Hi, we have a new machine to design. University ship labs want to measure how model ships steer, and they use a circulating water channel, where the water moves and the ship stays put. They need a planar motion mechanism: it stands across the channel, swings the ship model from side to side and turns its heading in programmed motions, and records drag, side force and yaw moment meanwhile. The model must stay free to rise, sink and pitch. The labs fit coefficients to the readings, so play and friction spoil the result. We expect to build about two a year.

The channel is 2,000 mm wide inside, with flat wall tops 100 mm wide, and nobody may drill the walls. Models are about 2 m long and 360 mm wide, weigh up to 60 kg with ballast, and float. Each has a plywood board at deck level amidships, 264 x 430 mm and 22 mm thick, which you may drill. The deck floats 245 mm below the wall tops, give or take 65 mm with water level and loading. We need ±500 mm of sway at up to 500 mm/s and ±40° of heading at up to 30°/s, against 200 N of drag or side force and 80 N m of yaw moment. Leave the model at least 40 mm of free travel up and down and 15° of pitch each way. Heel is set by hand to 12° each way, in steps of 3° or less, and then has to hold.

The channel is shared, so the lab's 300 kg crane lifts the machine in and out. Stay within 2.9 m across the channel, 1 m along it and 1.2 m above the wall tops. It's fresh water with splashes, and grease must stay out of it. People stand on both banks and must be able to stop it from either, to IEC 60204-1. There is 200 V three-phase, and the control cabinet stands on one bank. Price it in the middle: good readings come first, but these are university budgets.

The designer's answer:

**What the ship asks of the machine**

The water carries the ship's weight, so the machine carries only itself and the horizontal forces. Working loads are 200 N and 80 N m. A full ±500 mm sway peaking at 500 mm/s needs 0.5²/0.5 = 0.5 m/s². On roughly 100 kg of ship, gimbal and entrained water (an estimate) that is 50 N, so water forces govern the tests. The structure is checked at the drives' peaks: 1,500 N in sway, taken at the gimbal's axes, and 240 N m in yaw, one at a time.

From the top down the chain is sway, height, yaw, heave, load cell, pitch, heel, ship.

**Two beams, with the column between them**

A single beam would have to stand beside the yaw axis. With a column 176 mm across at its widest, the offset is at least 75 + 88 = 163 mm, and the hanging weight twists the beam. Two beams, 670 mm between centres, let the column hang in the middle.

Each is a 150 x 150 x 4.5 steel tube, 2,560 long. Slide, tower and column weigh about 70 kg by estimate. With 350 N at mid-span, one beam sags 350 x 2,070³ / (48 x 210,000 x 9.25 million) = 0.03 mm.

Four levelling feet stand on the wall tops, and risers of 100 x 60 x 5 tube hold the beams 60 mm higher above them. The ship needs that room. With the deck at its highest, 40° of heading, 40 mm of rise, 15° of pitch and 12° of heel, the deck's edge comes up under a beam's outer side, 713 mm aft of the gimbal's axes. These then lie 85 mm below the wall tops, and heel leaves the edge 16 mm below them before pitch lifts it: 713 x sin 15° - 16 - 85 = 84 mm above the walls. Without risers the beams would stand at 45 mm and be struck. At 105 mm they clear the edge by 21 mm.

Four hand knobs press swivel pads outward against the inner walls, so nothing is drilled. Four lifting eyes take the crane's slings.

**Sway: stiff drive, soft end**

A toothed belt along the bridge is cheaper. If 500 N stretches it by 0.1 %, though, 1.5 m of belt gives 1.5 mm, which appears as a phase error in the readings. A ball screw with a 22 mm core shortens by 500 x 1,474 / (210,000 x 380) = 0.01 mm.

The screw is 25 mm with 25 mm lead and turns 1,200 rpm at full speed. Its longest free length is 1,474 mm, where it whirls at about 1,900 rpm. A 20 mm screw with 20 mm lead would need 1,500 rpm, about its own whirling speed. The 750 W servo gives 2.39 x 2π / 0.025 = 600 N before losses, against 500 N rated.

The slide runs on two size 20 rails, 570 mm between centres, with blocks at 260 mm centres. With height and heave at their lowest, 1,500 N acts 597 mm below the rail blocks' middle: 896 N m, or 1.72 kN per block, small against some 27 kN at rest for this size.

Limit switches trip at ±504 mm and the drive stops within 43 mm, just before hydraulic dampers at ±550. If drive and brake both fail, the dampers take the slide's 21 J in 49 mm; each is rated 60 J.

**Height by hand**

Height changes between tests, so a motor would earn little. The lift plate runs on four 25 mm posts with ball bushings. A Tr16 x 4 screw with a 60 mm crank moves it ±75 mm. For 600 N the screw needs 600 x 0.004 / 2π = 0.38 N m without friction. Dry, at 30 % efficiency, that is 1.3 N m, or 21 N at the handle. Its 5.2° lead angle holds only just when greased, so two lever clamps grip separate rods. A marked rod shows the height.

**Yaw without play**

A planetary gearbox with 3 arc minutes of backlash lets the bow, 1 m away, wander 0.9 mm. A strain wave set of 100:1 has practically none. The 400 W servo gives 1.27 x 100 = 127 N m, or about 89 N m at 70 % efficiency, against 80 N m needed, at 500 rpm for 30°/s. Inertia at the reversals draws on its peak torque.

One crossed roller bearing carries the shaft. At the sway peak it sees 1,500 N x 0.806 m = 1.2 kN m of tilt, which the bearing supplier must confirm. The welded column below it is a 101.6 x 4 tube, stressed to 1,024 N m / 28,800 mm³ = 36 MPa.

Switches trip from 40.5°, and rubber-sleeved posts stop the arm at 45°.

**Free to heave, rigid in yaw**

Heave must slide easily while it passes yaw torque. Two parallel rods would do it, but bind if they are slightly out of line. One 40 mm ball spline does both jobs. At rest it bears 377 N m of torque and 687 N m of tilt. The peaks are 240 N m and 1,500 N x 0.406 m = 610 N m.

Rod, cell and gimbal weigh about 117 N by estimate. On a waterplane of some 0.58 m² that sinks the ship 21 mm. Two constant-force springs of 55 N take 110 N, and about 1 mm remains.

**Cell above the gimbal**

Under the gimbal, the load cell would tilt with the ship, and at 20° of pitch it would read drag 6 % low. Above it, the cell stays level and turns with the heading.

The gimbal cross turns in four stainless 6004 bearings. The pitch pair sits 83 mm apart, so 240 N m puts 2.9 kN on each, against 5 kN at rest. Rubber buffers stop pitch at ±20°.

Heel is pinned. Five holes at 12° against seven at 10° give 2° steps up to 14°, without crowding the holes.

**Materials for two machines a year**

At this volume nothing repays a mould or a die. The bridge and column are welded S235, machined where parts seat, then painted. The large plates, the housings and the gimbal are 6061 aluminium, milled or turned, with bearing seats masked from the finish. Small wet parts are stainless 304. Covers, tray, belt guard and switch brackets are laser-cut and folded. Rails, screws, drives, bearings, spline, springs and cell are bought.

**Keeping grease, water and hands apart**

The rails lie over the beam tops under steel covers. A tray with closed ends hangs under the ball screw, a dish around the foot of the heave rod catches what runs down it, and a lip seal closes the yaw drive from below. The amplifier sits in a gasketed box under the slide, close to the cell.

Five leads cross to the slide in a cable chain of 39 mm bend radius. None is thicker than 5 mm, so each bends at 7.8 diameters or more. A clamp on the slide grips all five, and one on the lift plate grips the three for the yaw motor. Sockets sit in the right beam ends, toward the cabinet.

A stop button stands at each bank. It ramps the drives down, then removes torque and closes the brakes. A key switch keeps torque off during hand settings.

**Assembly and service**

1. Weld, machine and paint the bridge, then fit feet, rails, stops and sway drive.
2. Fit the slide with its posts. Build the yaw drive on the lift plate at the bench, and lower it over the posts.
3. Fit top plate, covers, chain and cables.
4. Hang the column, then the heave unit, from below.
5. Lift the machine onto the channel, clamp it, and add the gimbal and the floating ship.

Two pins and two threaded bars stay in each ship, so it repeats its position and bolts on from above. Rail blocks and ball nut are greased through plugs in the covers.

**Check against the brief**

- Channel and walls: met, 2,000 mm, no drilling.
- Ship's board: met, the hull plate on it is 220 x 300 mm.
- Sway ±500 mm at 500 mm/s and yaw ±40° at 30°/s: met by calculation. They can't all be used together: at full sway the stern reaches the wall at about 23° of heading, so the controller limits the pair.
- 200 N: met; 80 N m: not shown. The cell's ranges are 300 N and 100 N m. In the widest and fastest sway the full 200 N and the 50 N of inertia can fall together, and 250 N would be too much for a 200 N cell. The 50 rests on an estimated mass, and the wider range costs something in fine readings. A stop from full speed with a 60 kg ship puts about 330 N on it (3.3 m/s² x 100 kg), and its overload stops take over. In yaw, 40° at 30°/s takes 0.52² / 0.70 = 0.39 rad/s². 100 kg spread over 2 m has 33 kg m², so 13 N m join the 80. As that mass is a guess, the yaw inertia must be worked out; above 51 kg m² the cell needs a wider range.
- Deck height ±65 mm: met, ±75.
- Free heave 40 mm and pitch 15°: met, 50 mm and 20°. With the deck at its highest, 40° of heading and 12° of heel as well, 40 mm of rise and 15° of pitch leave 21 mm under the beam. Nearer the stops the hull can then touch it, so the beams need a thin soft strip underneath, which isn't in the model yet. Friction is to be tested.
- Heel 12° in 3° steps: met, 14° in 2° steps, held by a pin whose load is given below.
- Crane 300 kg: not shown. About 270 kg by estimate, without the ship, leaves 30 kg for slings, the larger bushings and posts named below, and error, so the mass must be worked out with the slings before release.
- Size: met, 2,592 mm across without mating plugs, 820 mm along, and 1,130 mm above the walls at the highest setting.
- Grease: to be tested. The spline has no seals, to keep friction low, so it must be greased sparingly. Open ends would let grease run out of the tray, so they are folded up and welded at the corners. What runs down the heave rod would leave over the edge of the heave plate, so a lip 12 mm high around the plate's hub makes a dish, to be wiped out at each greasing.
- Stop from either bank: met, one button at each.
- IEC 60204-1: missed. Slide and tower have no guards, so safety there rests on the buttons, and on the key switch and safety relay, which belong to the controls and not to this machine. Interlocked screens, standing free on both banks, must keep people out of reach of the moving parts, at distances to ISO 13857, with the stop buttons moved to their outer side. Their height and distance have to be worked out from how high the wall tops stand above each bank, which the labs must tell. The model has no screens yet, and its stop buttons are still on the rear beam.
- Supply, 200 V three-phase: met.
- Splashes: not shown. Sockets, stop buttons and cell are IP65 to IP67, but the motors' class isn't specified and must be agreed with their supplier.
- Play: not shown. The spline's preload isn't specified and the 6004 bearings run with clearance; how far both let the bow wander has to be calculated.
- Price: not costed; bought parts and shop hours are still to be priced.

At the sway peak the four ball bushings are overloaded: 292 N m of tilt on each presses its two halves, 56 mm apart, with 5.2 kN, against about 1.6 kN at rest, so a jam at full push would dent them. The spline's tilt stays just within its rating, 610 of 687 N m with the sway peak at the gimbal. Both drives' peaks at once would overload it: 610 / 687 + 240 / 377 = 1.5. If the hull itself jams, about 175 mm lower, the pinned heel passes that lever on: 1,500 N x 0.581 m = 870 N m, above the spline's rating, and 1,500 x 175 / 56 = 4.7 kN on the heel pin, which would bend. So the controller limits the sway drive's push to 360 N, and keeps the full force for braking only. Tests take 200 N for the water and (100 + 70) kg x 0.5 m/s² = 85 N for inertia, which leaves 75 N for friction. In a jam at the hull each bushing then bears 360 N x 0.954 m / 4 = 86 N m, or 1.5 kN on its halves, the spline 209 N m, and the heel pin 1.1 kN, 40 MPa in shear. Across its 2 mm gap the pin bends with 1,100 x 2 / 21 = 105 MPa, against 205 MPa at yield. The bushings still fall short: 200 N of drag at the same time, passed on at the gimbal's axes because pitch is free, adds 200 N x 0.779 m = 156 N m at right angles to the 343 N m. Together that is 377 N m, or 1.7 kN on their halves, so larger ones, with their posts, must go in. What the slide's momentum adds in a jam has to be worked out, and the model has nothing yet to take it.

design.py (build123d, millimetres) builds the pieces and their assembly, and ends with product, the parts list, where each made piece names the folder of its shop programs. Its other words: bodies: what moves as one, the first standing still; joins: how the copies of a body hold; joints: a tree, each at 0 in the pose drawn; stops: copies that meet at the end of a range; loops: pins that close a linkage; couples: gears, screws, belts and cables; springs: their two ends; cables: drawn only; order: each copy with the way it comes from, and how far; show: about six seconds of the product at work; stands: false if it is held, hung or bolted down; mounted: what a wall, door or bench holds; carries: the load of its use; yearly: how many are made in a year; spec: the ratings, loads, sizes and flows of such a product; drives: what moves each axis; tools: tool points with their payload; unit: two parts of one bought reducer or screw; tolerances: datums, sizes and fits that matter, by piece. Part 1 of 5:

FILE: design.py
import math

from build123d import *


# Screws: pitch, tap drill, clearance hole, head, counterbore and key (ISO 4762)
PITCH = {3: 0.5, 4: 0.7, 5: 0.8, 6: 1, 8: 1.25, 10: 1.5, 12: 1.75}
TAP_DRILL = {3: 2.5, 4: 3.3, 5: 4.2, 6: 5, 8: 6.8, 10: 8.5, 12: 10.2}
CLEAR = {3: 3.4, 4: 4.5, 5: 5.5, 6: 6.6, 8: 9, 10: 11, 12: 13.5}
HEAD = {3: 5.5, 4: 7, 5: 8.5, 6: 10, 8: 13, 10: 16, 12: 18}
COUNTERBORE = {5: 10, 6: 11, 8: 15, 10: 18}
HEX_KEY = {3: 2.5, 4: 3, 5: 4, 6: 5, 8: 6, 10: 8, 12: 10}
LEAD_IN = 0.5
PLAY = 0.04  # comes off a spigot or pin that slips in
PRESS, STRETCH = 0.07, 0.97  # a pressed hub's bore is so much under size; a rubber ring's bore is this share of its pin
DOWEL, DOWEL_L, PIN, PIN_L, PIN_PROUD = 6, 16, 8, 20, 8  # spring pins and ground pins

# Axes
SWAY, TRIP, OVERTRAVEL = 500, 4, 50  # from the limit switch at 500 mm/s the drive stops in 43
LIFT, HEAVE = 75, 50
YAW, YAW_STOP, TRIM, HEEL = 40, 45, 20, 15
HEADING = -10

# Bridge
CHANNEL_W, RIM_Z = 2000, 415
BEAM, BEAM_Y, BEAM_TOP = 150, 335, 670
BEAM_L, BEAM_WALL, BEAM_R = 2560, 4.5, 9
WALL_SCREW, WALL_SCREW_HOLE = 4, 5.5
BEAM_Z, BEAM_BOTTOM, BEAM_IN = BEAM_TOP - BEAM / 2, BEAM_TOP - BEAM, BEAM_Y - BEAM / 2
END_H, END_W, END_WALL, END_X, END_Z = 100, 50, 5, 1140, 584
CAP, CAP_T, CAP_R, CAP_WINDOW, VENT = 144, 6, 6, 100, 8
PANEL_T, PANEL_SCREW, SOCKET_AT, TERMINAL_T = 2, 61, 27, 0.8
SOCKET_HOLE, BUTTON_HOLE = 20.3, 22.3  # M20 bush; IEC 60947 cut-out 22
BUTTON_X, BUTTON_PLATE, BUTTON_SCREW, BUTTON_WELL = 1210, 80, 30, 38  # a stop button at each bank, on top of the rear beam
LUG_W, LUG_H, LUG_T, LUG_HOLE, LUG_X, TOOTHED_T = 40, 44, 12, 32, 1250, 0.6  # the earth point inside each beam
SLIDE_EARTH, LIFT_EARTH = (-70, 125), (-50, 125)
FOOT_L, FOOT_W, FOOT_T, FOOT_X, LEVEL_X = 150, 110, 12, 1010, 1035
JAW_T, JAW_W, JAW_H, JAW_X = 25, 50, 88, 960
KNOB_D, KNOB_H, KNOB_X, KNOB_Z, KNOB_STUD, CLAMP_PAD_H = 56, 24, 937, 375, 55, 18
RISER_L, RISER_W, RISER_H, RISER_WALL = 130, 100, 60, 5  # they keep the beams clear of a pitched and heeled deck
FOOT_Z = BEAM_BOTTOM - RISER_H - FOOT_T
EYE_X, EYE_Y, EYE_NOTCH, BOSS_D, BOSS_H, BOSS_SPIGOT = 780, 381, 58, 30, 10, 24
# Each boss is spot-faced at assembly until its tight eye stands along the beam, clear of the cable chain
BOSS_PROFILE = [(0, -14), (BOSS_SPIGOT - 0.4, -14, 1), (BOSS_SPIGOT - 0.4, 0), (BOSS_D, 0), (BOSS_D, BOSS_H, 1), (0, BOSS_H)]
COVER_L, COVER_H, COVER_T, COVER_Y, COVER_FOOT, COVER_ROOF = 2160, 72, 3, 311, 87, 126
COVER_SECTION = [(-COVER_FOOT, COVER_T / 2), (0, COVER_T / 2), (0, COVER_H - COVER_T / 2), (COVER_ROOF, COVER_H - COVER_T / 2)]
COVER_SCREW_X, COVER_SCREW_Y = [215 * i for i in range(-4, 5) if i], 388

# Cable chain
CHAIN_W, CHAIN_H, CHAIN_Y, CHAIN_END, CHAIN_LUG = 42, 25, -341, -15, 3
CHAIN_PITCH, CHAIN_RUN, CHAIN_BEND, CHAIN_STILL = 30, 16, 4, 7  # links in each run, in the bend, and that never lift
CHAIN_LINKS, CHAIN_FOLD = 2 * CHAIN_RUN + CHAIN_BEND, 180 / CHAIN_BEND
CHAIN_R = CHAIN_PITCH / 2 / math.sin(math.radians(CHAIN_FOLD / 2))
CHAIN_Z = BEAM_TOP + COVER_T + CHAIN_H / 2
CHAIN_FIXED = [(CHAIN_END - x, CHAIN_Y - 33) for x in (8, 22)]
CHAIN_MOVING = [(CHAIN_END + 12, CHAIN_Y + y) for y in (-11, 11)]
DUCT_X, DUCT_D, GROMMET_D = 8, 38, 20
ARM_Z, ARM_T, ARM_W, ARM_X, ARM_Y = 746, 4, 90, 25, -140
ARM_SCREWS = [(ARM_X + x, ARM_Y) for x in (-30, 30, 0)]  # the last one earths arm and slide
# Diameter and lane of the chain's cables, which bend at 7.8 diameters or more
POWER, EARTH, BRAKE, ENCODER, INSTRUMENT = LANES = (5, 14), (4, 9), (4, 4), (5, -5), (5, -12)
DUCT_HOLES = {lane: (3 + 4 * (-1) ** k, 0.8 * lane[1]) for k, lane in enumerate(LANES)}
GRIP_L, GRIP_W, GRIP_H, GRIP_SCREW = 12, 58, 21, 24  # cable clamps
GRIP_Z = CHAIN_Z + 2 * CHAIN_R - ARM_Z - ARM_T
ARM_GRIP, LIFT_GRIP, LIFT_GRIP_ANGLE = (CHAIN_END + 28, CHAIN_Y), (25, -128), -30

# Sway guide: size 20 profile rails
RAIL_Y, RAIL_L, RAIL_W, RAIL_H = 285, 1536, 20, 17.5
RAIL_SCREW_X = [60 * i + 30 for i in range(-13, 13)]
PAD_L, PAD_W, PAD_T, PAD_SHOULDER = 1670, 32, 12, 3
GREASE_PORT, GREASE_D, COVER_PLUG_D, COVER_PLUG_X = 32, 3.5, 16, -200
BLOCK_X, BLOCK_L, BLOCK_W, BLOCK_H, BLOCK_HOLES = 130, 77, 44, 30, (18, 16)
RAIL_Z = BEAM_TOP + PAD_T
PLATE_T = 20
SLIDE_L, SLIDE_W, SLIDE_HOLE = 340, 614, 206
SLIDE_Z = RAIL_Z + BLOCK_H
SLIDE_TOP = SLIDE_Z + PLATE_T
# With no drive and no brake the dampers take the slide's 21 J at 2.6 m/s2; a full model then puts 260 N on the load cell
BUFFER_D, BUFFER_L, BUFFER_STROKE, BUFFER_SPARE = 20, 100, 50, 1
STOP_L, STOP_W, STOP_H, STOP_T, STOP_SCREW_X, STOP_FLOOR = 64, 30, 54, 24, (37, 55), 15
STOP_X, STOP_Y = SLIDE_L / 2 + SWAY + OVERTRAVEL + BUFFER_STROKE - BUFFER_SPARE, RAIL_Y + (RAIL_W - STOP_W) / 2
FLAG_L, FLAG_W, FLAG_T, FLAG_Y = 112, 40, 3, 231  # it covers a limit switch right up to the stop block
SWITCH_X, SWITCH_Y, SWITCH_L, SWITCH_GAP = [k * (SWAY + TRIP + FLAG_L / 2) for k in (-1, 0, 1)], 238, 60, 2
BRACKET_W, BRACKET_T, BRACKET_Z, BRACKET_HOLE = 44, 2, 676, (14, -36)
BRACKET_SECTION = [(-38, 0), (-BRACKET_T / 2, 0), (-BRACKET_T / 2, -46)]
FLAG_SCREWS = [(x, FLAG_Y - 12) for x in (-36, 36)]
REAR_GROMMET_X, REAR_GROMMET_Z = (*SWITCH_X, 1225), 595

# Sway drive
SCREW_D, SCREW_LEAD, SCREW_Y, SCREW_Z, JOURNAL = 25, 25, -215, 680, 20
HOUSING_L, HOUSING_W, HOUSING_TOP, HOUSING_SCREW_Y = 36, 70, 30, 20
HOUSING_PINS, CAP_GAP = [(-10, -27), (10, 27)], 0.8  # along and across the screw
THRUST_D, THRUST_W, FIXED_X, TAIL_X, TAIL_FLOAT = 42, 12, 1040, -736, 0.5  # bearings 7004 and 6004
BEARING_CAP, BEARING_CAP_T, BEARING_CAP_SCREW = 60, 6, 21
SHELF_Z, SHELF_T, SHELF_L, SHELF_W = 622, 12, 140, 200
ANGLE, ANGLE_T, TAIL_SHELF_L = 100, 13, 60
NUT_D, NUT_L, NUT_FLANGE_T, NUT_PCD = 47, 64, 12, 60
NUT_BLOCK_L, NUT_BLOCK_W, NUT_BLOCK_DROP, NUT_BLOCK_SCREW = 60, 80, 30, (18, 30)
BELT_SPAN, BELT_W, PULLEY_X, PULLEY_L, PULLEY_D, PULLEY_TEETH, PULLEY_SEAT = 100, 15, 1077, 28, 43.4, 28, 16
MOTOR_X, MOTOR_L, MOTOR_W = 1120, 150, 80
MOTOR_PILOT, MOTOR_PILOT_H, MOTOR_PCD, MOTOR_EAR, SWAY_SHAFT, YAW_MOTOR_SHAFT = 70, 3, 90, 8, 19, 14  # servo flange 80
MOTOR_Y = SCREW_Y + BELT_SPAN
MOUNT_W, MOUNT_SCREWS = 90, [(x, y) for x in (-86, -62) for y in (-28, 28)]
SHEET_T = 2
GUARD_FROM, GUARD_TO, GUARD_SCREW_Y = -140, 47, (-18, 18)
GUARD_W, GUARD_DROP = 52, 97
GUARD_SECTION = [(0, SHEET_T / 2), (GUARD_W - SHEET_T / 2, SHEET_T / 2), (GUARD_W - SHEET_T / 2, -GUARD_DROP)]
SILL_L, SILL_H, SILL_FOOT, SILL_X, SILL_SCREWS = 54, 47, 20, MOTOR_X - GUARD_W - 1, [(-20, 13), (20, 13)]
SILL_SECTION = [(SHEET_T / 2, SILL_H), (SHEET_T / 2, SHEET_T / 2), (SILL_FOOT, SHEET_T / 2)]
TRAY_L, TRAY_X, TRAY_Z, TRAY_SCREW_X = 1650, 160, 634, (-780, -260, 260, 780)
TRAY_SECTION = [(SHEET_T / 2, 10), (SHEET_T / 2, -26), (85, -26), (85, -12)]

# Tower
POST_D, POST_AT, TOP_Z, LIFT_Z = 25, 105, 1186, 930
POST_SEAT, POST_FLATS, POST_FLAT_Z = 5, 22, (7, 19)
ROD_L, LIFT_TOP = TOP_Z - SLIDE_TOP, LIFT_Z + PLATE_T
POST_L = ROD_L + 2 * POST_SEAT
TOP_L, TOWER_W, TOWER_R = 300, 290, 15
WINDOW_W, WINDOW_FRONT, WINDOW_BACK, LOBE_R = 186, -93, 115, 34
ROD_D, ROD_X = 10, 158
GAUGE_AT, GAUGE_L, GAUGE_STUD, THREAD_RELIEF = (64, 0), 410, 9, 2
INDEX_W = 20  # the tongue that steadies the gauge rod and is its index
GAUGE_PROFILE = [(0, -GAUGE_STUD), (6, -GAUGE_STUD, LEAD_IN), (6, 0), (ROD_D, 0, LEAD_IN), (ROD_D, GAUGE_L, 1), (0, GAUGE_L)]
BUSHING_D, BUSHING_L, BUSHING_FLANGE, BUSHING_SCREW = 40, 112, 8, 18
LOCK_T, LOCK_H = 26, 28
LOCK_FRONT, LOCK_BACK, LOCK_SLIT, LOCK_SCREW_Y, LOCK_FLOOR = -32, 52, 2, (-24, 44), 6
LOCK_LEAF, RELIEF_W, RELIEF_L, RELIEF_Y = 8, 7, 26, 21
LEVER_Y, LEVER_DROP, LEVER_STUD = -10, 18, 25
JACK_Y, JACK_D, JACK_LEAD, JACK_L, JACK_JOURNAL = 118, 16, 4, 354, 12
JACK_NUT_D, JACK_NUT_L, JACK_FLANGE, JACK_NUT_SCREW, COLLAR_H = 26, 30, 6, 20, 12
BUSH_D, BUSH_FLANGE = 18, 4
NEEDLE_D, NEEDLE_H, NEEDLE_RACE = 26, 4, 1  # thrust bearing AXK 1226 with two AS washers
BUSH_PROFILE = [(JACK_JOURNAL, -PLATE_T, LEAD_IN), (BUSH_D + 0.04, -PLATE_T, LEAD_IN), (BUSH_D + 0.04, 0), (28, 0), (28, BUSH_FLANGE, LEAD_IN), (JACK_JOURNAL, BUSH_FLANGE, LEAD_IN)]
CRANK_R, CRANK_ANGLE, CRANK_HUB, CRANK_H, CRANK_T, CRANK_PIN_Z, HANDLE_L = 60, 120, 28, 46, 14, 13, 75
CRANK_Z = TOP_Z + PLATE_T + BUSH_FLANGE + NEEDLE_H
COLLAR_Z, CROSS_PIN = (LIFT_Z - JACK_FLANGE - LIFT - COLLAR_H, LIFT_Z + JACK_NUT_L + LIFT), 4
CROSS_PIN_Z = [z + COLLAR_H / 2 for z in COLLAR_Z] + [CRANK_Z + CRANK_PIN_Z]

# Yaw drive; heights from the top of the lift plate
SHAFT_D, SHAFT_BOTTOM = 75, -70
SHAFT_TOP, SHAFT_SPIGOT, SHAFT_PCD = 23, 30, 54
YAW_HUB_D, YAW_HUB_FLOOR, YAW_HUB_SINK, CUP_Z = 80, 41, 5.5, 49
RING_BORE, RING_D, RING_H, RING_Z, INNER_PCD, OUTER_PCD = 55, 120, 15, 24, 65, 105  # crossed roller bearing RU85
SEAL_D, SEAL_H, NECK_SPIGOT, REGISTER = 90, 10, 88, 4
SEAL_LEAD_D, SEAL_LEAD_L = 70.5, 5  # the shaft's lead-in for the seal's lip, to DIN 3760
NECK_D, CASE_D, CASE_TOP, LID_T = 128, 144, 100, 10
SPLINE_D, SPLINE_H, SPLINE_PCD, CUP_D, CUP_PILOT, CUP_PCD, CUP_BOSS = 110, 14, 100, 82, 26, 40, 6  # strain wave set CSF-32-2A
SPLINE_Z, WAVE_TOP, WAVE_L = CUP_Z + 28, CUP_Z + 44, 22  # its mounting sizes
GEAR_PLAY = 0.01  # comes off the spigots that centre the flexspline and the motor
LID_PCD, WAVE_KEY_L, WAVE_KEY_Z, WAVE_WASHER_T = 128, 10, -23.5, 2
YAW_MOTOR_D, YAW_MOTOR_L = 98, 107
YAW_MOTOR_Z = CASE_TOP + LID_T
WAVE_SPACER_L = YAW_MOTOR_Z - MOTOR_PILOT_H - WAVE_TOP
WAVE_NECK_D, WAVE_NECK_L = 16.8, 2  # the neck bears on the shaft's shoulder only, clear of the motor's face
WAVE_SPACER_PROFILE = [(YAW_MOTOR_SHAFT + 0.1, 0, 0.3), (20, 0, 0.3), (20, WAVE_SPACER_L - WAVE_NECK_L, 0.3), (WAVE_NECK_D, WAVE_SPACER_L - WAVE_NECK_L),
                       (WAVE_NECK_D, WAVE_SPACER_L), (YAW_MOTOR_SHAFT + 0.1, WAVE_SPACER_L, 0.3)]
TICK_Z, TICK_DEPTH = [TOP_Z + PLATE_T - LIFT_TOP - YAW_MOTOR_Z + 10 * i for i in range(-8, 9)], 0.4  # read at the top plate
DOG_R, DOG_W, DOG_H, DOG_FROM, DOG_TO, DOG_FOOT = 84, 20, 20, 42, 94, 64
RIDGE_W, RIDGE_H = 8, 5  # trips the limit switches and stays under them to the stops
SLEEVE_D, STOP_POST_D, STOP_SEAT_D, STOP_POST_L = 22, 16, 24, 42
STOP_ANGLE = YAW_STOP + math.degrees(math.asin((DOG_W + SLEEVE_D) / 2 / DOG_R))
YAW_TRIP, SWITCH_REACH = YAW + 0.5, 3  # a switch sees the ridge's edge this far before its axis
YAW_SWITCH_ANGLES = [k * (YAW_TRIP + math.degrees(math.asin((RIDGE_W / 2 + SWITCH_REACH) / DOG_R))) for k in (-1, 0, 1)]
NECK_PROFILE = [(SHAFT_D + 3, -REGISTER, LEAD_IN), (NECK_SPIGOT - PLAY, -REGISTER, LEAD_IN), (NECK_SPIGOT - PLAY, 0), (NECK_D, 0, LEAD_IN), (NECK_D, RING_Z + REGISTER, LEAD_IN),
                (RING_D, RING_Z + REGISTER, LEAD_IN), (RING_D, RING_Z), (SEAL_D, RING_Z, 1), (SEAL_D, REGISTER), (SHAFT_D + 3, REGISTER)]
CASE_PROFILE = [(SEAL_D, RING_Z + RING_H), (RING_D, RING_Z + RING_H), (RING_D, RING_Z + RING_H - REGISTER, LEAD_IN), (CASE_D, RING_Z + RING_H - REGISTER, 2), (CASE_D, CASE_TOP, LEAD_IN),
                (SPLINE_D, CASE_TOP, LEAD_IN), (SPLINE_D, SPLINE_Z), (SEAL_D, SPLINE_Z)]
LID_PROFILE = [(MOTOR_PILOT, -3, LEAD_IN), (SPLINE_D - GEAR_PLAY, -3, LEAD_IN), (SPLINE_D - GEAR_PLAY, 0), (CASE_D, 0, LEAD_IN), (CASE_D, LID_T, 1), (MOTOR_PILOT, LID_T, LEAD_IN)]
SHAFT_PROFILE = [(0, SHAFT_BOTTOM - REGISTER), (SHAFT_SPIGOT - PLAY, SHAFT_BOTTOM - REGISTER, LEAD_IN), (SHAFT_SPIGOT - PLAY, SHAFT_BOTTOM),
                 (SEAL_LEAD_D, SHAFT_BOTTOM), (SHAFT_D, SHAFT_BOTTOM + SEAL_LEAD_L), (SHAFT_D, SHAFT_TOP, LEAD_IN),
                 (CUP_PILOT - PLAY, SHAFT_TOP), (CUP_PILOT - PLAY, SHAFT_TOP + REGISTER, LEAD_IN), (0, SHAFT_TOP + REGISTER)]
YAW_HUB_PROFILE = [(CUP_PILOT, SHAFT_TOP, LEAD_IN), (RING_BORE, SHAFT_TOP, LEAD_IN), (RING_BORE, RING_Z + RING_H), (YAW_HUB_D, RING_Z + RING_H, LEAD_IN), (YAW_HUB_D, CUP_Z, LEAD_IN),
                   (CUP_PILOT - GEAR_PLAY, CUP_Z), (CUP_PILOT - GEAR_PLAY, CUP_Z + REGISTER, LEAD_IN), (COUNTERBORE[10], CUP_Z + REGISTER, LEAD_IN), (COUNTERBORE[10], YAW_HUB_FLOOR),
                   (CLEAR[10], YAW_HUB_FLOOR), (CLEAR[10], SHAFT_TOP + REGISTER + 1), (CUP_PILOT, SHAFT_TOP + REGISTER + 1)]

# Column and heave guide
FLANGE_D, FLANGE_T, FLANGE_PCD, HUB_T = 148, 10, 132, 12
TUBE_D, TUBE_WALL, TUBE_L, COLUMN_BORE = 101.6, 4, 214, 92
SOLE_D, SOLE_FLATS, SOLE_T, SOLE_HOLE, KEY_HOLE = 176, 148, 12, 64, 14
HUB_Z = LIFT_TOP + SHAFT_BOTTOM - HUB_T
YAW_SWITCH_Z = HUB_Z + HUB_T + DOG_H + RIDGE_H + SWITCH_GAP
TUBE_Z = HUB_Z - FLANGE_T - TUBE_L
GUIDE_Z = TUBE_Z - SOLE_T
GUIDE_D, GUIDE_L, GUIDE_FLANGE_T, GUIDE_PCD, GUIDE_NECK, SPOT_R, SPOT_D = 100, 122, 28, 152, 44, 48, 15
# Ball spline LF40: at rest it bears 377 N m of torque and 687 N m of tilt, against 240 and 610 N m at the drives' peaks
HEAVE_ROD_D, BALL_BUSH_D, BALL_BUSH_L, BALL_BUSH_Z = 40, 64, 100, -1
BALL_FLANGE_D, BALL_FLANGE_T, BALL_FLANGE_PCD, BALL_FLANGE_SINK = 100, 14, 82, 8.6
ROD_JOURNAL, ROD_JOURNAL_L, ROD_KEY, ROD_THREAD = 32, 37, (10, 32, 8), 24  # key DIN 6885: width, length, height
BUMPER_D, BUMPER_T, ROD_CAP_T, POT_D, POT_L, POT_AT = 58, 4, 4, 13, 150, (0, 66)
LOCK_STUD, LOCK_TURNS, LOCK_Z = 35, 7, 10  # the transport lock enters a hole in the heave rod 7 deep
DRUM_D, DRUM_Z, AXLE_D, AXLE_L, STRIP_W, STRIP_T, STRIP_FOOT = 38, 55, 8, 30, 25, 0.4, 18  # relief springs
STRIP_X = (GUIDE_D + STRIP_W) / 2 + 2
GUIDE_BOTTOM = GUIDE_Z - GUIDE_L
HEAVE_ROD_L = GUIDE_L + BALL_BUSH_Z + 2 * (HEAVE + BUMPER_T)
HEAVE_HUB_D, HEAVE_HUB_H, HEAVE_RECESS_D, ROD_WASHER_T = 60, 30, 42, 3
DISH_D, DISH_WALL, DISH_H = 96, 3, 12  # the lip around the hub, which catches grease from the rod
HEAVE_ROD_Z = GUIDE_BOTTOM - HEAVE - BUMPER_T
HEAVE_Z = HEAVE_ROD_Z - HEAVE_HUB_H
HEAVE_PLATE_D = 176
HEAVE_PLATE_FLATS, LEAD_HOLE, ACCESS_D, PILOT_H = 144, (70, 30), 16, 3
CELL_D, CELL_H, CELL_PLUG_Z = 130, 122, 79
CELL_PCD, CELL_PILOT, CELL_DOWEL = 110, 50, (-20, -36)
CELL_Z = HEAVE_Z - PLATE_T - CELL_H
HUB_PROFILE = [(SHAFT_SPIGOT, -REGISTER, LEAD_IN), (COLUMN_BORE - PLAY, -REGISTER, LEAD_IN), (COLUMN_BORE - PLAY, 0), (FLANGE_D, 0, 1), (FLANGE_D, HUB_T, 1), (SHAFT_SPIGOT, HUB_T, LEAD_IN)]
FLANGE_PROFILE = [(COLUMN_BORE, 0), (FLANGE_D, 0), (FLANGE_D, FLANGE_T), (COLUMN_BORE, FLANGE_T, LEAD_IN)]
GUIDE_PROFILE = [(GUIDE_NECK, -GUIDE_L, LEAD_IN), (GUIDE_D, -GUIDE_L, 1), (GUIDE_D, -GUIDE_FLANGE_T), (SOLE_D, -GUIDE_FLANGE_T, 1), (SOLE_D, 0, 1), (BALL_FLANGE_D + 1, 0, LEAD_IN),
                 (BALL_FLANGE_D + 1, BALL_BUSH_Z - BALL_FLANGE_T), (BALL_BUSH_D, BALL_BUSH_Z - BALL_FLANGE_T, 1), (BALL_BUSH_D, 2 * LOCK_Z - GUIDE_L), (GUIDE_NECK, 2 * LOCK_Z - GUIDE_L)]
STOP_POST_PROFILE = [(0, 0), (STOP_POST_D, 0, LEAD_IN), (STOP_POST_D, STOP_POST_L / 2), (STOP_SEAT_D, STOP_POST_L / 2), (STOP_SEAT_D, STOP_POST_L, LEAD_IN), (0, STOP_POST_L)]

# Gimbal; x across the hull, y aft, heights from the pivot
PIVOT_Z, DECK_Z = 225, 170
FORK_D, FORK_T, FORK_SINK, EAR_T, EAR_W, EAR_DROP, EAR_GAP = 128, 12, 6.5, 15, 58, 28, 2
FORK_TOP = CELL_Z - PIVOT_Z
CROSS_W, CROSS_H, CROSS_FRONT, CROSS_BACK = 60, 36, -140, 85
CROSS_HOLE_D, CROSS_HOLE_Y = 32, (-86, -32, 32)
# Bearings 6004 bear 5 kN at rest, against 2.9 kN at the yaw drive's peak; on each axis a retainer fixes one, and the other floats
PIVOT_D, PIVOT_BEARING_D, PIVOT_BEARING_W, PIVOT_SHOULDER_D, PIVOT_PROUD = 20, 42, 12, 36, 0.5
PIVOT_L = EAR_GAP + EAR_T + PIVOT_PROUD
PIVOT_SEAT, PIVOT_PLAY, PIVOT_HEAD, PIVOT_HEAD_H = 12, 0.01, 25, 3
RETAINER_W, RETAINER_T, RETAINER_SCREW = 54, 3, 21
PIVOT_PIN_PROFILE = [(CLEAR[8], 1 - PIVOT_SEAT), (PIVOT_D - PIVOT_PLAY, 1 - PIVOT_SEAT, LEAD_IN), (PIVOT_D - PIVOT_PLAY, PIVOT_L), (PIVOT_HEAD, PIVOT_L, 0.3),
                     (PIVOT_HEAD, PIVOT_L + PIVOT_HEAD_H, LEAD_IN), (CLEAR[8], PIVOT_L + PIVOT_HEAD_H)]
PIVOT_SPACER_PROFILE = [(PIVOT_D + 0.1, 0, 0.3), (PIVOT_HEAD, 0, 0.3), (PIVOT_HEAD, PIVOT_L - PIVOT_BEARING_W, 0.3), (PIVOT_D + 0.1, PIVOT_L - PIVOT_BEARING_W, 0.3)]
TRIM_STOP_D, TRIM_STOP_H = 15, 8
TRIM_STOP_Y = (FORK_TOP - FORK_T - TRIM_STOP_H - CROSS_H / 2 / math.cos(math.radians(TRIM))) / math.tan(math.radians(TRIM)) - TRIM_STOP_D / 2
BASE_W, BASE_FRONT, BASE_BACK, BASE_T = 220, -175, 125, 10
BASE_SCREW_X, BASE_SCREW_Y = 96, (-115, 95)
BASE_SCREWS = [(s * BASE_SCREW_X, y) for s in (-1, 1) for y in BASE_SCREW_Y]
BASE_PINS = [(0, -126), (0, 74)]  # pins and nut bars stay in the model, so that its heading and centre repeat
NUT_BAR_W, NUT_BAR_T, NUT_BAR_SCREW_X, NUT_BAR_SINK = 20, 6, 70, 8
NUT_BAR_SCREWS = [(s * NUT_BAR_SCREW_X, y) for s in (-1, 1) for y in BASE_SCREW_Y]
BASE_TOP = DECK_Z + BASE_T - PIVOT_Z
PEDESTAL_FOOT, PEDESTAL_HEAD, PEDESTAL_TOP = 156, 130, 68
FRONT_Y, REAR_Y = CROSS_FRONT - EAR_GAP - EAR_T / 2, CROSS_BACK + EAR_GAP + EAR_T / 2
FRONT_SCREW_X, REAR_SCREW_X, QUADRANT_SCREW_X = (-66, -22, 22, 66), (-20, 20), (-18, 18)
HEEL_R, HEEL_PIN_D, QUADRANT_ANGLES, HEEL_ANGLES = 56, 6, range(-30, 31, 10), range(-24, 25, 12)  # a vernier of 2 degrees
HEEL_PIN_L, HEEL_HEAD_D, HEEL_HEAD_H, HEEL_HEAD_GAP = 27, 18, 10, 1
HEEL_CONE_Z = -(HEEL_HEAD_GAP + EAR_T + EAR_GAP + LEAD_IN)  # the pin's cone seats in the quadrant and takes up the play
HEEL_PIN_PROFILE = [(0, -HEEL_PIN_L), (HEEL_PIN_D - PLAY, -HEEL_PIN_L, 1), (HEEL_PIN_D - PLAY, HEEL_CONE_Z), (8, HEEL_CONE_Z + 1), (8, 0), (HEEL_HEAD_D, 0, LEAD_IN), (HEEL_HEAD_D, HEEL_HEAD_H, 1), (0, HEEL_HEAD_H)]
HEEL_STOP_R, QUADRANT_W, QUADRANT_T, SENSOR_H = 40, 72, 12, 21

# Ship model: waterlines as height over the keel, stem, stern, half beam, half width aft, fullness of the bow
HULL_DEPTH, SHOULDER_FORE, SHOULDER_AFT = DECK_Z, -480, 420
WATERLINES = [(0, -850, 760, 140, 6, 1), (12, -925, 810, 164, 7, 1), (32, -985, 850, 176, 8, 1), (58, -1010, 880, 178, 10, 1.05), (84, -995, 930, 178, 20, 1.1),
              (110, -955, 1000, 178, 55, 1.25), (140, -960, 1028, 178, 88, 1.5), (170, -985, 1035, 178, 100, 1.8)]
HOLD = [(8, -840), (123, -565), (123, 480), (30, 880)]
HOLD_DEPTH, PEAK_DEPTH, FRAME_T, FRAME_W, LINING_T = 135, 70, 18, 26, 3
BOARD_W, BOARD_L, BOARD_T = 264, 430, 22
BOW_PAD, BOW_PAD_Y, STERN_PAD, STERN_PAD_Y = (52, 125, 4), -903, (190, 140, 12), 955
WEIGHT_D, WEIGHT_H, WEIGHT_Y = 130, 60, 300
RUDDER_HEAD_PROFILE = [(0, 0), (90, 0), (90, 15, 2), (50, 15), (50, 45, 4), (0, 45)]
CHOCK_W, CHOCK_T = 160, 18

# Amplifier box, under the slide
BOX_L, BOX_W, BOX_H, BOX_Y, BOX_FLOOR, BOX_ROOM = 148, 116, 40, 150, 10, (128, 90)
BOX_SCREW, BOX_LID_T, INLET_Z, PLUG_L = (58, 50), 3, 28, 42
BOX_R, BOX_RIM, BOX_SCREW_SINK, GASKET_T = 10.5, 2, 6, 3  # the lid seats on the rim and squeezes the foam by a third
INLETS = [(-1, y) for y in (-30, -10, 10, 30)] + [(1, y) for y in (-26, 0, 26)]
PCB_L, PCB_W, PCB_T, PCB_SCREW, STANDOFF_H = 110, 80, 1.6, (50, 35), 6
PLUGS = [(42 * s, 0.85 * y) for s, y in INLETS]
CABLE_HOLES, CABLE_HOLE_D = [(-148, 160), (148, 160)], 32
CLIPS, CLIP_REACH, CLIP_T = [(127, -60), (127, 50)], 10, 1
ARM_CLIP = (ARM_X + 25, ARM_Y - 32)  # keeps the instrument cable on the arm until it is past the cover's edge

UP, DOWN, RIGHT, LEFT, BACK, FRONT = (0, 0, 1), (0, 0, -1), (1, 0, 0), (-1, 0, 0), (0, 1, 0), (0, -1, 0)
STANDING, HANGING = (Align.CENTER, Align.CENTER, Align.MIN), (Align.CENTER, Align.CENTER, Align.MAX)
SIDES = (-1, 1)


# Patterns and features

def corners(x, y, about=(0, 0)):
    return [(about[0] + i * x, about[1] + j * y) for i in SIDES for j in SIDES]


def polar(radius, degrees):
    return radius * math.cos(math.radians(degrees)), radius * math.sin(math.radians(degrees))


def bolt_circle(pcd, count, start=0):
    return [polar(pcd / 2, start + 360 * i / count) for i in range(count)]


def facing(point, way):
    """A place whose z axis points that way."""
    return Location(Plane(point, x_dir=BACK if way[0] else RIGHT, z_dir=way))


def level(points, z, way=UP):
    return [facing((x, y, z), way) for x, y in points]


def drilled(d, depth):
    Cylinder(d / 2, depth, align=HANGING, mode=Mode.SUBTRACT)


def tapped(d, depth):
    drilled(d, depth)
    drilled(TAP_DRILL[d], depth + 3 * PITCH[d])


def counterbored(d, through, sink):
    drilled(CLEAR[d], through)
    drilled(COUNTERBORE[d], sink)


def seat(d, depth):
    drilled(d, depth)
    Cone(d / 2, d / 2 + LEAD_IN, LEAD_IN, align=HANGING, mode=Mode.SUBTRACT)


def dowel_hole(d=DOWEL, length=DOWEL_L):
    drilled(d, length / 2 + 1)
    drilled(d - 0.2, length / 2 + 3)


def disc(d, z0, z1, mode=Mode.ADD):
    with Locations((0, 0, z0)):
        Cylinder(d / 2, z1 - z0, align=STANDING, mode=mode)


def slab(xs, ys, zs, mode=Mode.ADD):
    with Locations((min(xs), min(ys), min(zs))):
        Box(*(abs(b - a) for a, b in (xs, ys, zs)), align=Align.MIN, mode=mode)


def hexagon(across, z0, z1, mode=Mode.ADD):
    with BuildSketch(Plane.XY.offset(z0), mode=Mode.PRIVATE) as outline:
        RegularPolygon(across / 2, 6, major_radius=False)
    extrude(outline.sketch, z1 - z0, mode=mode)


def chamfered(profile):
    """A turned profile of (diameter, z, chamfer) as points (radius, z)."""
    plain, points = [Vector(p[0] / 2, p[1]) for p in profile], []
    for k, (p, here) in enumerate(zip(profile, plain)):
        points += [here + (plain[j % len(plain)] - here).normalized() * p[2] for j in (k - 1, k + 1)] if len(p) > 2 else [here]
    return [(p.X, p.Y) for p in points]


def turned(profile, mode=Mode.ADD):
    with BuildSketch(Plane.XZ, mode=Mode.PRIVATE) as half:
        Polygon(*chamfered(profile), align=None)
    revolve(half.sketch, Axis.Z, mode=mode)


def rod_profile(d, length):
    return [(0, 0), (d, 0, LEAD_IN), (d, length, LEAD_IN), (0, length)]


def folded(section, thickness, x0, x1):
    """Sheet along x whose middle follows the section (y, z); the inside radius is one thickness."""
    with BuildSketch(Plane.YZ.offset(x0), mode=Mode.PRIVATE) as strip:
        with BuildLine():
            FilletPolyline(*section, radius=1.5 * thickness)
        trace(line_width=thickness)
    extrude(strip.sketch, x1 - x0, dir=RIGHT)


def key_seat(shaft, width, length, z, height=None):
    """A DIN 6885 seat on the +y side of a shaft along z."""
    with BuildSketch(Plane((0, shaft / 2 - 0.6 * (height or width), z), x_dir=UP, z_dir=BACK), mode=Mode.PRIVATE) as slot:
        SlotOverall(length, width)
    extrude(slot.sketch, width, mode=Mode.SUBTRACT)


def keyed_bore(shaft, width, z0, z1, height=None):
    disc(shaft, z0, z1, Mode.SUBTRACT)
    slab((-width / 2, width / 2), (0, shaft / 2 + 0.4 * (height or width) + 0.3), (z0, z1), Mode.SUBTRACT)


BLOCKS = corners(BLOCK_X, RAIL_Y)
BLOCK_SCREWS = [p for block in BLOCKS for p in corners(*BLOCK_HOLES, block)]
NUT_SCREWS = [polar(NUT_PCD / 2, a) for a in (30, 150, 210, 330)]
POSTS = corners(POST_AT, POST_AT)
BUSHING_SCREWS = [p for post in POSTS for p in corners(BUSHING_SCREW, BUSHING_SCREW, post)]
RODS = [(s * ROD_X, 0) for s in SIDES]
JACK_NUT_SCREWS = [(s * JACK_NUT_SCREW, JACK_Y) for s in SIDES]
YAW_SWITCHES = [polar(DOG_R, 90 + a) for a in YAW_SWITCH_ANGLES]
STOP_POSTS = [polar(DOG_R, 90 + s * STOP_ANGLE) for s in SIDES]
OUTER_SCREWS, INNER_SCREWS = bolt_circle(OUTER_PCD, 8, 22.5), bolt_circle(INNER_PCD, 8, 22.5)
SPLINE_SCREWS, CUP_SCREWS = bolt_circle(SPLINE_PCD, 12), bolt_circle(CUP_PCD, 8)
LID_SCREWS, MOTOR_SCREWS = bolt_circle(LID_PCD, 6, 30), bolt_circle(MOTOR_PCD, 4, 45)
SHAFT_SCREWS, SHAFT_DOWEL = bolt_circle(SHAFT_PCD, 6), polar(SHAFT_PCD / 2, 270)
FLANGE_SCREWS, CELL_SCREWS = bolt_circle(FLANGE_PCD, 6), bolt_circle(CELL_PCD, 6)
CELL_TOP_SCREWS = bolt_circle(CELL_PCD, 6, 30)
DOG_SCREWS = [(s * (DOG_FOOT - DOG_W) / 2, DOG_FROM + DOG_W / 2) for s in SIDES]
GUIDE_SCREWS, GUIDE_DOWELS, BALL_FLANGE_SCREWS = bolt_circle(GUIDE_PCD, 4, 45), [polar(GUIDE_PCD / 2, a) for a in (20, 160)], bolt_circle(BALL_FLANGE_PCD, 4, 45)
STRIP_SCREWS = [(s * STRIP_X, -s * (DRUM_D / 2 + 10)) for s in SIDES]
RETAINER_SCREWS = corners(RETAINER_SCREW, RETAINER_SCREW)
TRIM_STOPS = [(0, s * TRIM_STOP_Y) for s in SIDES]
BUTTONS = [(s * BUTTON_X, BEAM_Y) for s in reversed(SIDES)]
BUTTON_SCREWS = [p for button in BUTTONS for p in corners(BUTTON_SCREW, BUTTON_SCREW, button)]
NUT_PINS = [(0, SCREW_Y + s * NUT_BLOCK_SCREW[1]) for s in SIDES]
BLOCK_PINS = [(s * BLOCK_X, (BLOCK_W + PIN) / 2 - RAIL_Y) for s in SIDES]  # the datum of the front blocks; the rear ones follow their rail
NIPPLES = corners(BLOCK_X - GREASE_PORT, RAIL_Y) + [(0, SCREW_Y)]
FRONT_PLUGS, REAR_PLUG = [(COVER_PLUG_X, y) for y in (-RAIL_Y, SCREW_Y)], (-COVER_PLUG_X, RAIL_Y)
ARM_GRIP_SCREWS = [(ARM_GRIP[0], ARM_GRIP[1] + s * GRIP_SCREW) for s in SIDES]
LIFT_GRIP_SCREWS = [(LIFT_GRIP[0] + x, LIFT_GRIP[1] + y) for x, y in bolt_circle(2 * GRIP_SCREW, 2, 90 + LIFT_GRIP_ANGLE)]
PEDESTAL_SCREWS = [(x, FRONT_Y) for x in FRONT_SCREW_X] + [(x, REAR_Y) for x in REAR_SCREW_X]


# Bridge

def beam(side, top_holes, inner_holes):
    """The tube on that side of the bridge, about its own middle; its holes are (x, y or z, diameter) on the bridge."""
    top = top_holes + [(x, side * COVER_SCREW_Y, WALL_SCREW) for x in COVER_SCREW_X] + [(s * EYE_X, side * EYE_Y, BOSS_SPIGOT) for s in SIDES]
    with BuildPart() as tube:
        with BuildSketch(Plane.YZ):
            RectangleRounded(BEAM, BEAM, BEAM_R)
            RectangleRounded(BEAM - 2 * BEAM_WALL, BEAM - 2 * BEAM_WALL, BEAM_R - BEAM_WALL, mode=Mode.SUBTRACT)
        extrude(amount=BEAM_L / 2, both=True)
        for x, y, d in top:
            with Locations((x, y - side * BEAM_Y, BEAM / 2)):
                drilled(d, BEAM_WALL)
        for x, z, d in inner_holes:
            with Locations(facing((x, -side * BEAM / 2, z - BEAM_Z), (0, -side, 0))):
                drilled(d, BEAM_WALL)
    return tube.part


def make_front_beam():
    return beam(-1, [(DUCT_X, CHAIN_Y, DUCT_D)] + [(x, y, WALL_SCREW) for x, y in CHAIN_FIXED], [(TRAY_X + x, TRAY_Z, WALL_SCREW) for x in TRAY_SCREW_X])


def make_rear_beam():
    brackets = [(x + s * BRACKET_HOLE[0], BRACKET_Z + BRACKET_HOLE[1], WALL_SCREW) for x in SWITCH_X for s in SIDES]
    buttons = [(*p, BUTTON_WELL) for p in BUTTONS] + [(*p, WALL_SCREW) for p in BUTTON_SCREWS]
    return beam(1, buttons, brackets + [(x, REAR_GROMMET_Z, GROMMET_D) for x in REAR_GROMMET_X])


def make_end_member():
    with BuildPart() as channel:
        with BuildSketch(Plane.XZ):
            Rectangle(END_W, END_H, align=(Align.MIN, Align.CENTER))
            with Locations((END_WALL, 0)):
                Rectangle(END_W, END_H - 2 * END_WALL, align=(Align.MIN, Align.CENTER), mode=Mode.SUBTRACT)
        extrude(amount=BEAM_IN, both=True)
    return channel.part


def make_rail_pad():
    """The rail and the stop blocks lie against the shoulder on its outer side."""
    with BuildPart() as pad:
        Box(PAD_L, PAD_W, PAD_T, align=HANGING)
        slab((-PAD_L / 2, PAD_L / 2), (RAIL_W / 2, PAD_W / 2), (0, PAD_SHOULDER))
        with Locations(*[(x, 0) for x in RAIL_SCREW_X]):
            drilled(5, PAD_T)
        with Locations(*[(s * (STOP_X + x), STOP_Y - RAIL_Y) for s in SIDES for x in STOP_SCREW_X]):
            drilled(6, PAD_T)
    return pad.part


def make_drive_shelf():
    """Its origin is the corner between the front beam and the end member."""
    with BuildPart() as shelf:
        slab((-SHELF_L, 0), (0, SHELF_W), (-SHELF_T, 0))
        with Locations(*[(FIXED_X - HOUSING_L / 2 - END_X, SCREW_Y + BEAM_IN + s * HOUSING_SCREW_Y) for s in SIDES]):
            drilled(CLEAR[8], SHELF_T)
        with Locations((FIXED_X - HOUSING_L / 2 - END_X, SCREW_Y + BEAM_IN)), Locations(*HOUSING_PINS):
            drilled(PIN, SHELF_T)
        with Locations((MOTOR_X - END_X, MOTOR_Y + BEAM_IN)), Locations(*MOUNT_SCREWS):
            drilled(6, SHELF_T)
        with Locations(*[(SILL_X - y - END_X, SCREW_Y + BEAM_IN + x) for x, y in SILL_SCREWS]):
            drilled(4, SHELF_T)
    return shelf.part


def make_tail_shelf():
    """A length of angle, upside down; the leg that carries the housing is faced."""
    with BuildPart() as shelf:
        with BuildSketch(Plane.YZ):
            Rectangle(ANGLE, SHELF_T, align=Align.MIN)
            Rectangle(ANGLE_T, ANGLE - ANGLE_T + SHELF_T, align=Align.MIN)
        extrude(amount=TAIL_SHELF_L / 2, both=True)
        with Locations(*[(0, SCREW_Y + BEAM_IN + s * HOUSING_SCREW_Y, SHELF_T) for s in SIDES]):
            drilled(CLEAR[8], SHELF_T)
        with Locations(*[(-x, SCREW_Y + BEAM_IN + y, SHELF_T) for x, y in HOUSING_PINS]):
            drilled(PIN, SHELF_T)
    return shelf.part


def make_foot_riser():
    """A length of tube between the beam and its foot plate."""
    with BuildPart() as riser:
        with BuildSketch(Plane.YZ):
            RectangleRounded(RISER_W, RISER_H, 2 * RISER_WALL)
            RectangleRounded(RISER_W - 2 * RISER_WALL, RISER_H - 2 * RISER_WALL, RISER_WALL, mode=Mode.SUBTRACT)
        extrude(amount=RISER_L / 2, both=True)
        with Locations((LEVEL_X - FOOT_X, 0, RISER_WALL - RISER_H / 2)):
            drilled(20, RISER_WALL)  # room for the foot's stud
    return riser.part


def make_foot_plate():
    with BuildPart() as plate:
        with BuildSketch():
            RectangleRounded(FOOT_L, FOOT_W, 6)
        extrude(amount=FOOT_T)
        with Locations((LEVEL_X - FOOT_X, 0, FOOT_T)):
            drilled(12, FOOT_T)
    return plate.part


def make_clamp_bracket():
    with BuildPart() as bracket:
        Box(JAW_T, JAW_W, JAW_H, align=HANGING)
        with Locations(facing((JAW_T / 2, 0, KNOB_Z - FOOT_Z), RIGHT)):
            drilled(12, JAW_T)
    return bracket.part


def make_eye_boss():
    with BuildPart() as boss:
        turned(BOSS_PROFILE)
        Hole(6)
    return boss.part


def make_end_cap():
    with BuildPart() as cap:
        with BuildSketch():
            RectangleRounded(CAP, CAP, CAP_R)
            with Locations((0, PANEL_SCREW)):
                Circle(VENT / 2, mode=Mode.SUBTRACT)
        extrude(amount=CAP_T)
    return cap.part


def make_panel_frame():
    with BuildPart() as frame:
        with BuildSketch():
            RectangleRounded(CAP, CAP, CAP_R)
            RectangleRounded(CAP_WINDOW, CAP_WINDOW, CAP_R, mode=Mode.SUBTRACT)
        extrude(amount=CAP_T)
        with Locations(*level(corners(PANEL_SCREW, PANEL_SCREW), CAP_T)):
            drilled(5, CAP_T)
    return frame.part


def make_connector_panel():
    with BuildPart() as panel:
        with BuildSketch():
            RectangleRounded(CAP, CAP, CAP_R)
            with Locations(*corners(SOCKET_AT, SOCKET_AT)):
                Circle(SOCKET_HOLE / 2, mode=Mode.SUBTRACT)
            Circle(CLEAR[5] / 2, mode=Mode.SUBTRACT)
            with Locations(*corners(PANEL_SCREW, PANEL_SCREW)):
                Circle(3, mode=Mode.SUBTRACT)
        extrude(amount=PANEL_T)
    return panel.part


def make_earth_lug():
    with BuildPart() as lug:
        slab((-LUG_W / 2, LUG_W / 2), (-LUG_HOLE, LUG_H - LUG_HOLE), (-LUG_T, 0))
        fillet(lug.edges().filter_by(Axis.Z).group_by(Axis.Y)[-1], CAP_R)
        drilled(5, LUG_T)
    return lug.part


def make_button_plate():
    with BuildPart() as plate:
        with BuildSketch():
            RectangleRounded(BUTTON_PLATE, BUTTON_PLATE, CAP_R)
            Circle(BUTTON_HOLE / 2, mode=Mode.SUBTRACT)
            with Locations(*corners(BUTTON_SCREW, BUTTON_SCREW)):
                Circle(WALL_SCREW_HOLE / 2, mode=Mode.SUBTRACT)
        extrude(amount=PANEL_T)
    return plate.part


def cover(plugs, holes=(), notches=()):
    """The hood over a rail; the grease gun's ports (x, y), holes (x, y) and notches (x, y, width) are placed as on the front beam."""
    folded(COVER_SECTION, COVER_T, -COVER_L / 2, COVER_L / 2)
    with BuildSketch(mode=Mode.PRIVATE) as cuts:
        with Locations(*[(x, y + COVER_Y) for x, y in holes], *[(x, COVER_Y - COVER_SCREW_Y) for x in COVER_SCREW_X]):
            Circle(WALL_SCREW_HOLE / 2)
        for x, y, width in [*notches, *[(s * EYE_X, -EYE_Y, EYE_NOTCH) for s in SIDES]]:
            with Locations((x, -COVER_FOOT)):
                SlotCenterToCenter(2 * (COVER_FOOT + COVER_Y + y), width, rotation=90)
    extrude(cuts.sketch, COVER_T, mode=Mode.SUBTRACT)
    with Locations(*[(x, y + COVER_Y, COVER_H) for x, y in plugs]):
        drilled(COVER_PLUG_D, COVER_T)


def make_front_cover():
    with BuildPart() as hood:
        cover(FRONT_PLUGS, CHAIN_FIXED, [(DUCT_X, CHAIN_Y, DUCT_D)])  # it comes off with the cables in place
        slab((SILL_X - 4, COVER_L), (COVER_Y - BEAM_IN, COVER_ROOF), (0, COVER_H), Mode.SUBTRACT)  # the belt guard lifts out past it
    return hood.part


def make_rear_cover():
    with BuildPart() as hood:
        cover(FRONT_PLUGS[:1])
    return hood.part


def make_drip_tray():
    with BuildPart() as tray:
        folded(TRAY_SECTION, SHEET_T, -TRAY_L / 2, TRAY_L / 2)
        for s in SIDES:
            slab((s * (TRAY_L / 2 - SHEET_T), s * TRAY_L / 2), *zip(TRAY_SECTION[1], TRAY_SECTION[3]))  # the ends, folded up
        with Locations(*[facing((x, 0, 0), FRONT) for x in TRAY_SCREW_X]):
            drilled(WALL_SCREW_HOLE, SHEET_T)
    return tray.part


def make_switch_bracket():
    with BuildPart() as bracket:
        folded(BRACKET_SECTION, BRACKET_T, -BRACKET_W / 2, BRACKET_W / 2)
        with Locations((0, SWITCH_Y - BEAM_IN, BRACKET_T / 2)):
            drilled(12.5, BRACKET_T)
        with BuildSketch(Plane.XZ):
            with Locations(*[(s * BRACKET_HOLE[0], BRACKET_HOLE[1]) for s in SIDES]):
                SlotCenterToCenter(4, CLEAR[WALL_SCREW])
        extrude(amount=BRACKET_T, mode=Mode.SUBTRACT)
    return bracket.part


def make_stop_block():
    with BuildPart() as block:
        slab((0, STOP_L), (-STOP_W / 2, STOP_W / 2), (0, STOP_FLOOR))
        slab((0, STOP_T), (-STOP_W / 2, STOP_W / 2), (0, STOP_H))
        with Locations(*[(x, 0, STOP_FLOOR) for x in STOP_SCREW_X]):
            drilled(CLEAR[6], STOP_FLOOR)
        with Locations(facing((0, 0, BLOCK_H + PLATE_T / 2), LEFT)):
            drilled(BUFFER_D, STOP_T)
    return block.part


# Sway drive: z runs along the screw, y is up

def screw_housing(seat_depth, cap_gap=0):
    foot = SHELF_Z - SCREW_Z
    with BuildPart() as housing:
        slab((-HOUSING_W / 2, HOUSING_W / 2), (foot, HOUSING_TOP), (-HOUSING_L, -cap_gap))
        chamfer(housing.edges().filter_by(Axis.Z).group_by(Axis.Y)[-1], 4)
        drilled(THRUST_D - 6, HOUSING_L)
        with Locations((0, 0, -cap_gap)):
            seat(THRUST_D, seat_depth - cap_gap)
            with Locations(*corners(BEARING_CAP_SCREW, BEARING_CAP_SCREW)):
                tapped(5, 12)
        with Locations(*[facing((s * HOUSING_SCREW_Y, foot, -HOUSING_L / 2), FRONT) for s in SIDES]):
            tapped(8, 16)
        with Locations(*[facing((x, foot, z - HOUSING_L / 2), FRONT) for z, x in HOUSING_PINS]):
            dowel_hole(PIN, PIN_L)
    return housing.part


def make_fixed_housing():
    return screw_housing(2 * THRUST_W, CAP_GAP)  # at all limits of rings and seat the cap bears on the outer rings, and preloads the pair


def make_tail_housing():
    return screw_housing(THRUST_W + 2 * TAIL_FLOAT)


def make_bearing_cap():
    with BuildPart() as cap:
        with BuildSketch():
            RectangleRounded(BEARING_CAP, BEARING_CAP, 6)
            Circle(THRUST_D / 2 - 3, mode=Mode.SUBTRACT)
            with Locations(*corners(BEARING_CAP_SCREW, BEARING_CAP_SCREW)):
                Circle(3, mode=Mode.SUBTRACT)
        extrude(amount=BEARING_CAP_T)
    return cap.part


def make_nut_housing():
    top = SLIDE_Z - SCREW_Z
    with BuildPart() as housing:
        slab((-NUT_BLOCK_W / 2, NUT_BLOCK_W / 2), (-NUT_BLOCK_DROP, top), (-NUT_BLOCK_L, 0))
        chamfer(housing.edges().filter_by(Axis.Z).group_by(Axis.Y)[0], 10)
        seat(NUT_D, NUT_BLOCK_L)
        with Locations(*NUT_SCREWS):
            tapped(6, 10)
        with Locations(*[facing((x, top, z - NUT_BLOCK_L / 2), BACK) for z, x in corners(*NUT_BLOCK_SCREW)]):
            tapped(6, 12)
        with Locations(*[facing((y - SCREW_Y, top, -NUT_BLOCK_L / 2), BACK) for _, y in NUT_PINS]):
            dowel_hole(PIN, PIN_L)
        with Locations(facing((0, top, -NUT_BLOCK_L / 2), BACK)):
            drilled(GREASE_D, top)
    return housing.part

def make_motor_bracket():
    """A length of angle whose heel lies on the shelf under the motor's face; x runs inboard, and the slots tension the belt."""
    with BuildPart() as bracket:
        with BuildSketch(Plane.XZ):
            Rectangle(ANGLE, ANGLE_T, align=Align.MIN)
            Rectangle(ANGLE_T, ANGLE, align=Align.MIN)
        extrude(amount=MOUNT_W / 2, both=True)
        with Locations(facing((0, 0, SCREW_Z - SHELF_Z), LEFT)):
            seat(MOTOR_PILOT, ANGLE_T)
            with Locations(*MOTOR_SCREWS):
                drilled(6, ANGLE_T)
        with Locations(*[(ANGLE_T / 2, y, ANGLE) for y in GUARD_SCREW_Y]):
            tapped(4, 8)
        with BuildSketch():
            with Locations(*[(-x, y) for x, y in MOUNT_SCREWS]):
                SlotCenterToCenter(8, CLEAR[6], rotation=90)
        extrude(amount=ANGLE_T, mode=Mode.SUBTRACT)
    return bracket.part


def make_belt_guard():
    """x runs along the belt from the motor's axis, y inboard from the motor's face."""
    axis = SCREW_Z - SHELF_Z - ANGLE
    with BuildPart() as guard:
        folded(GUARD_SECTION, SHEET_T, GUARD_FROM, GUARD_TO)
        slab((-MOUNT_W / 2 - 6, GUARD_TO), (0, ANGLE), (-ANGLE, ANGLE_T - GUARD_DROP), Mode.SUBTRACT)
        with BuildSketch(Plane.XZ.offset(-ANGLE_T)):
            with Locations((-BELT_SPAN, axis - 30)):
                SlotCenterToCenter(60, JOURNAL + 2, rotation=90)
        extrude(amount=-ANGLE, mode=Mode.SUBTRACT)
        with Locations(*[(x, ANGLE_T / 2, SHEET_T) for x in GUARD_SCREW_Y]):
            drilled(CLEAR[4], SHEET_T)
    return guard.part


def make_guard_end():
    with BuildPart() as end:
        with BuildSketch():
            RectangleRounded(GUARD_W, GUARD_DROP + SHEET_T, 2 * SHEET_T, align=(Align.CENTER, Align.MAX))
        extrude(amount=SHEET_T)
    return end.part


def make_guard_back():
    with BuildPart() as back:
        slab((GUARD_FROM, -GUARD_TO), (-GUARD_DROP, 0), (-SHEET_T, 0))
    return back.part
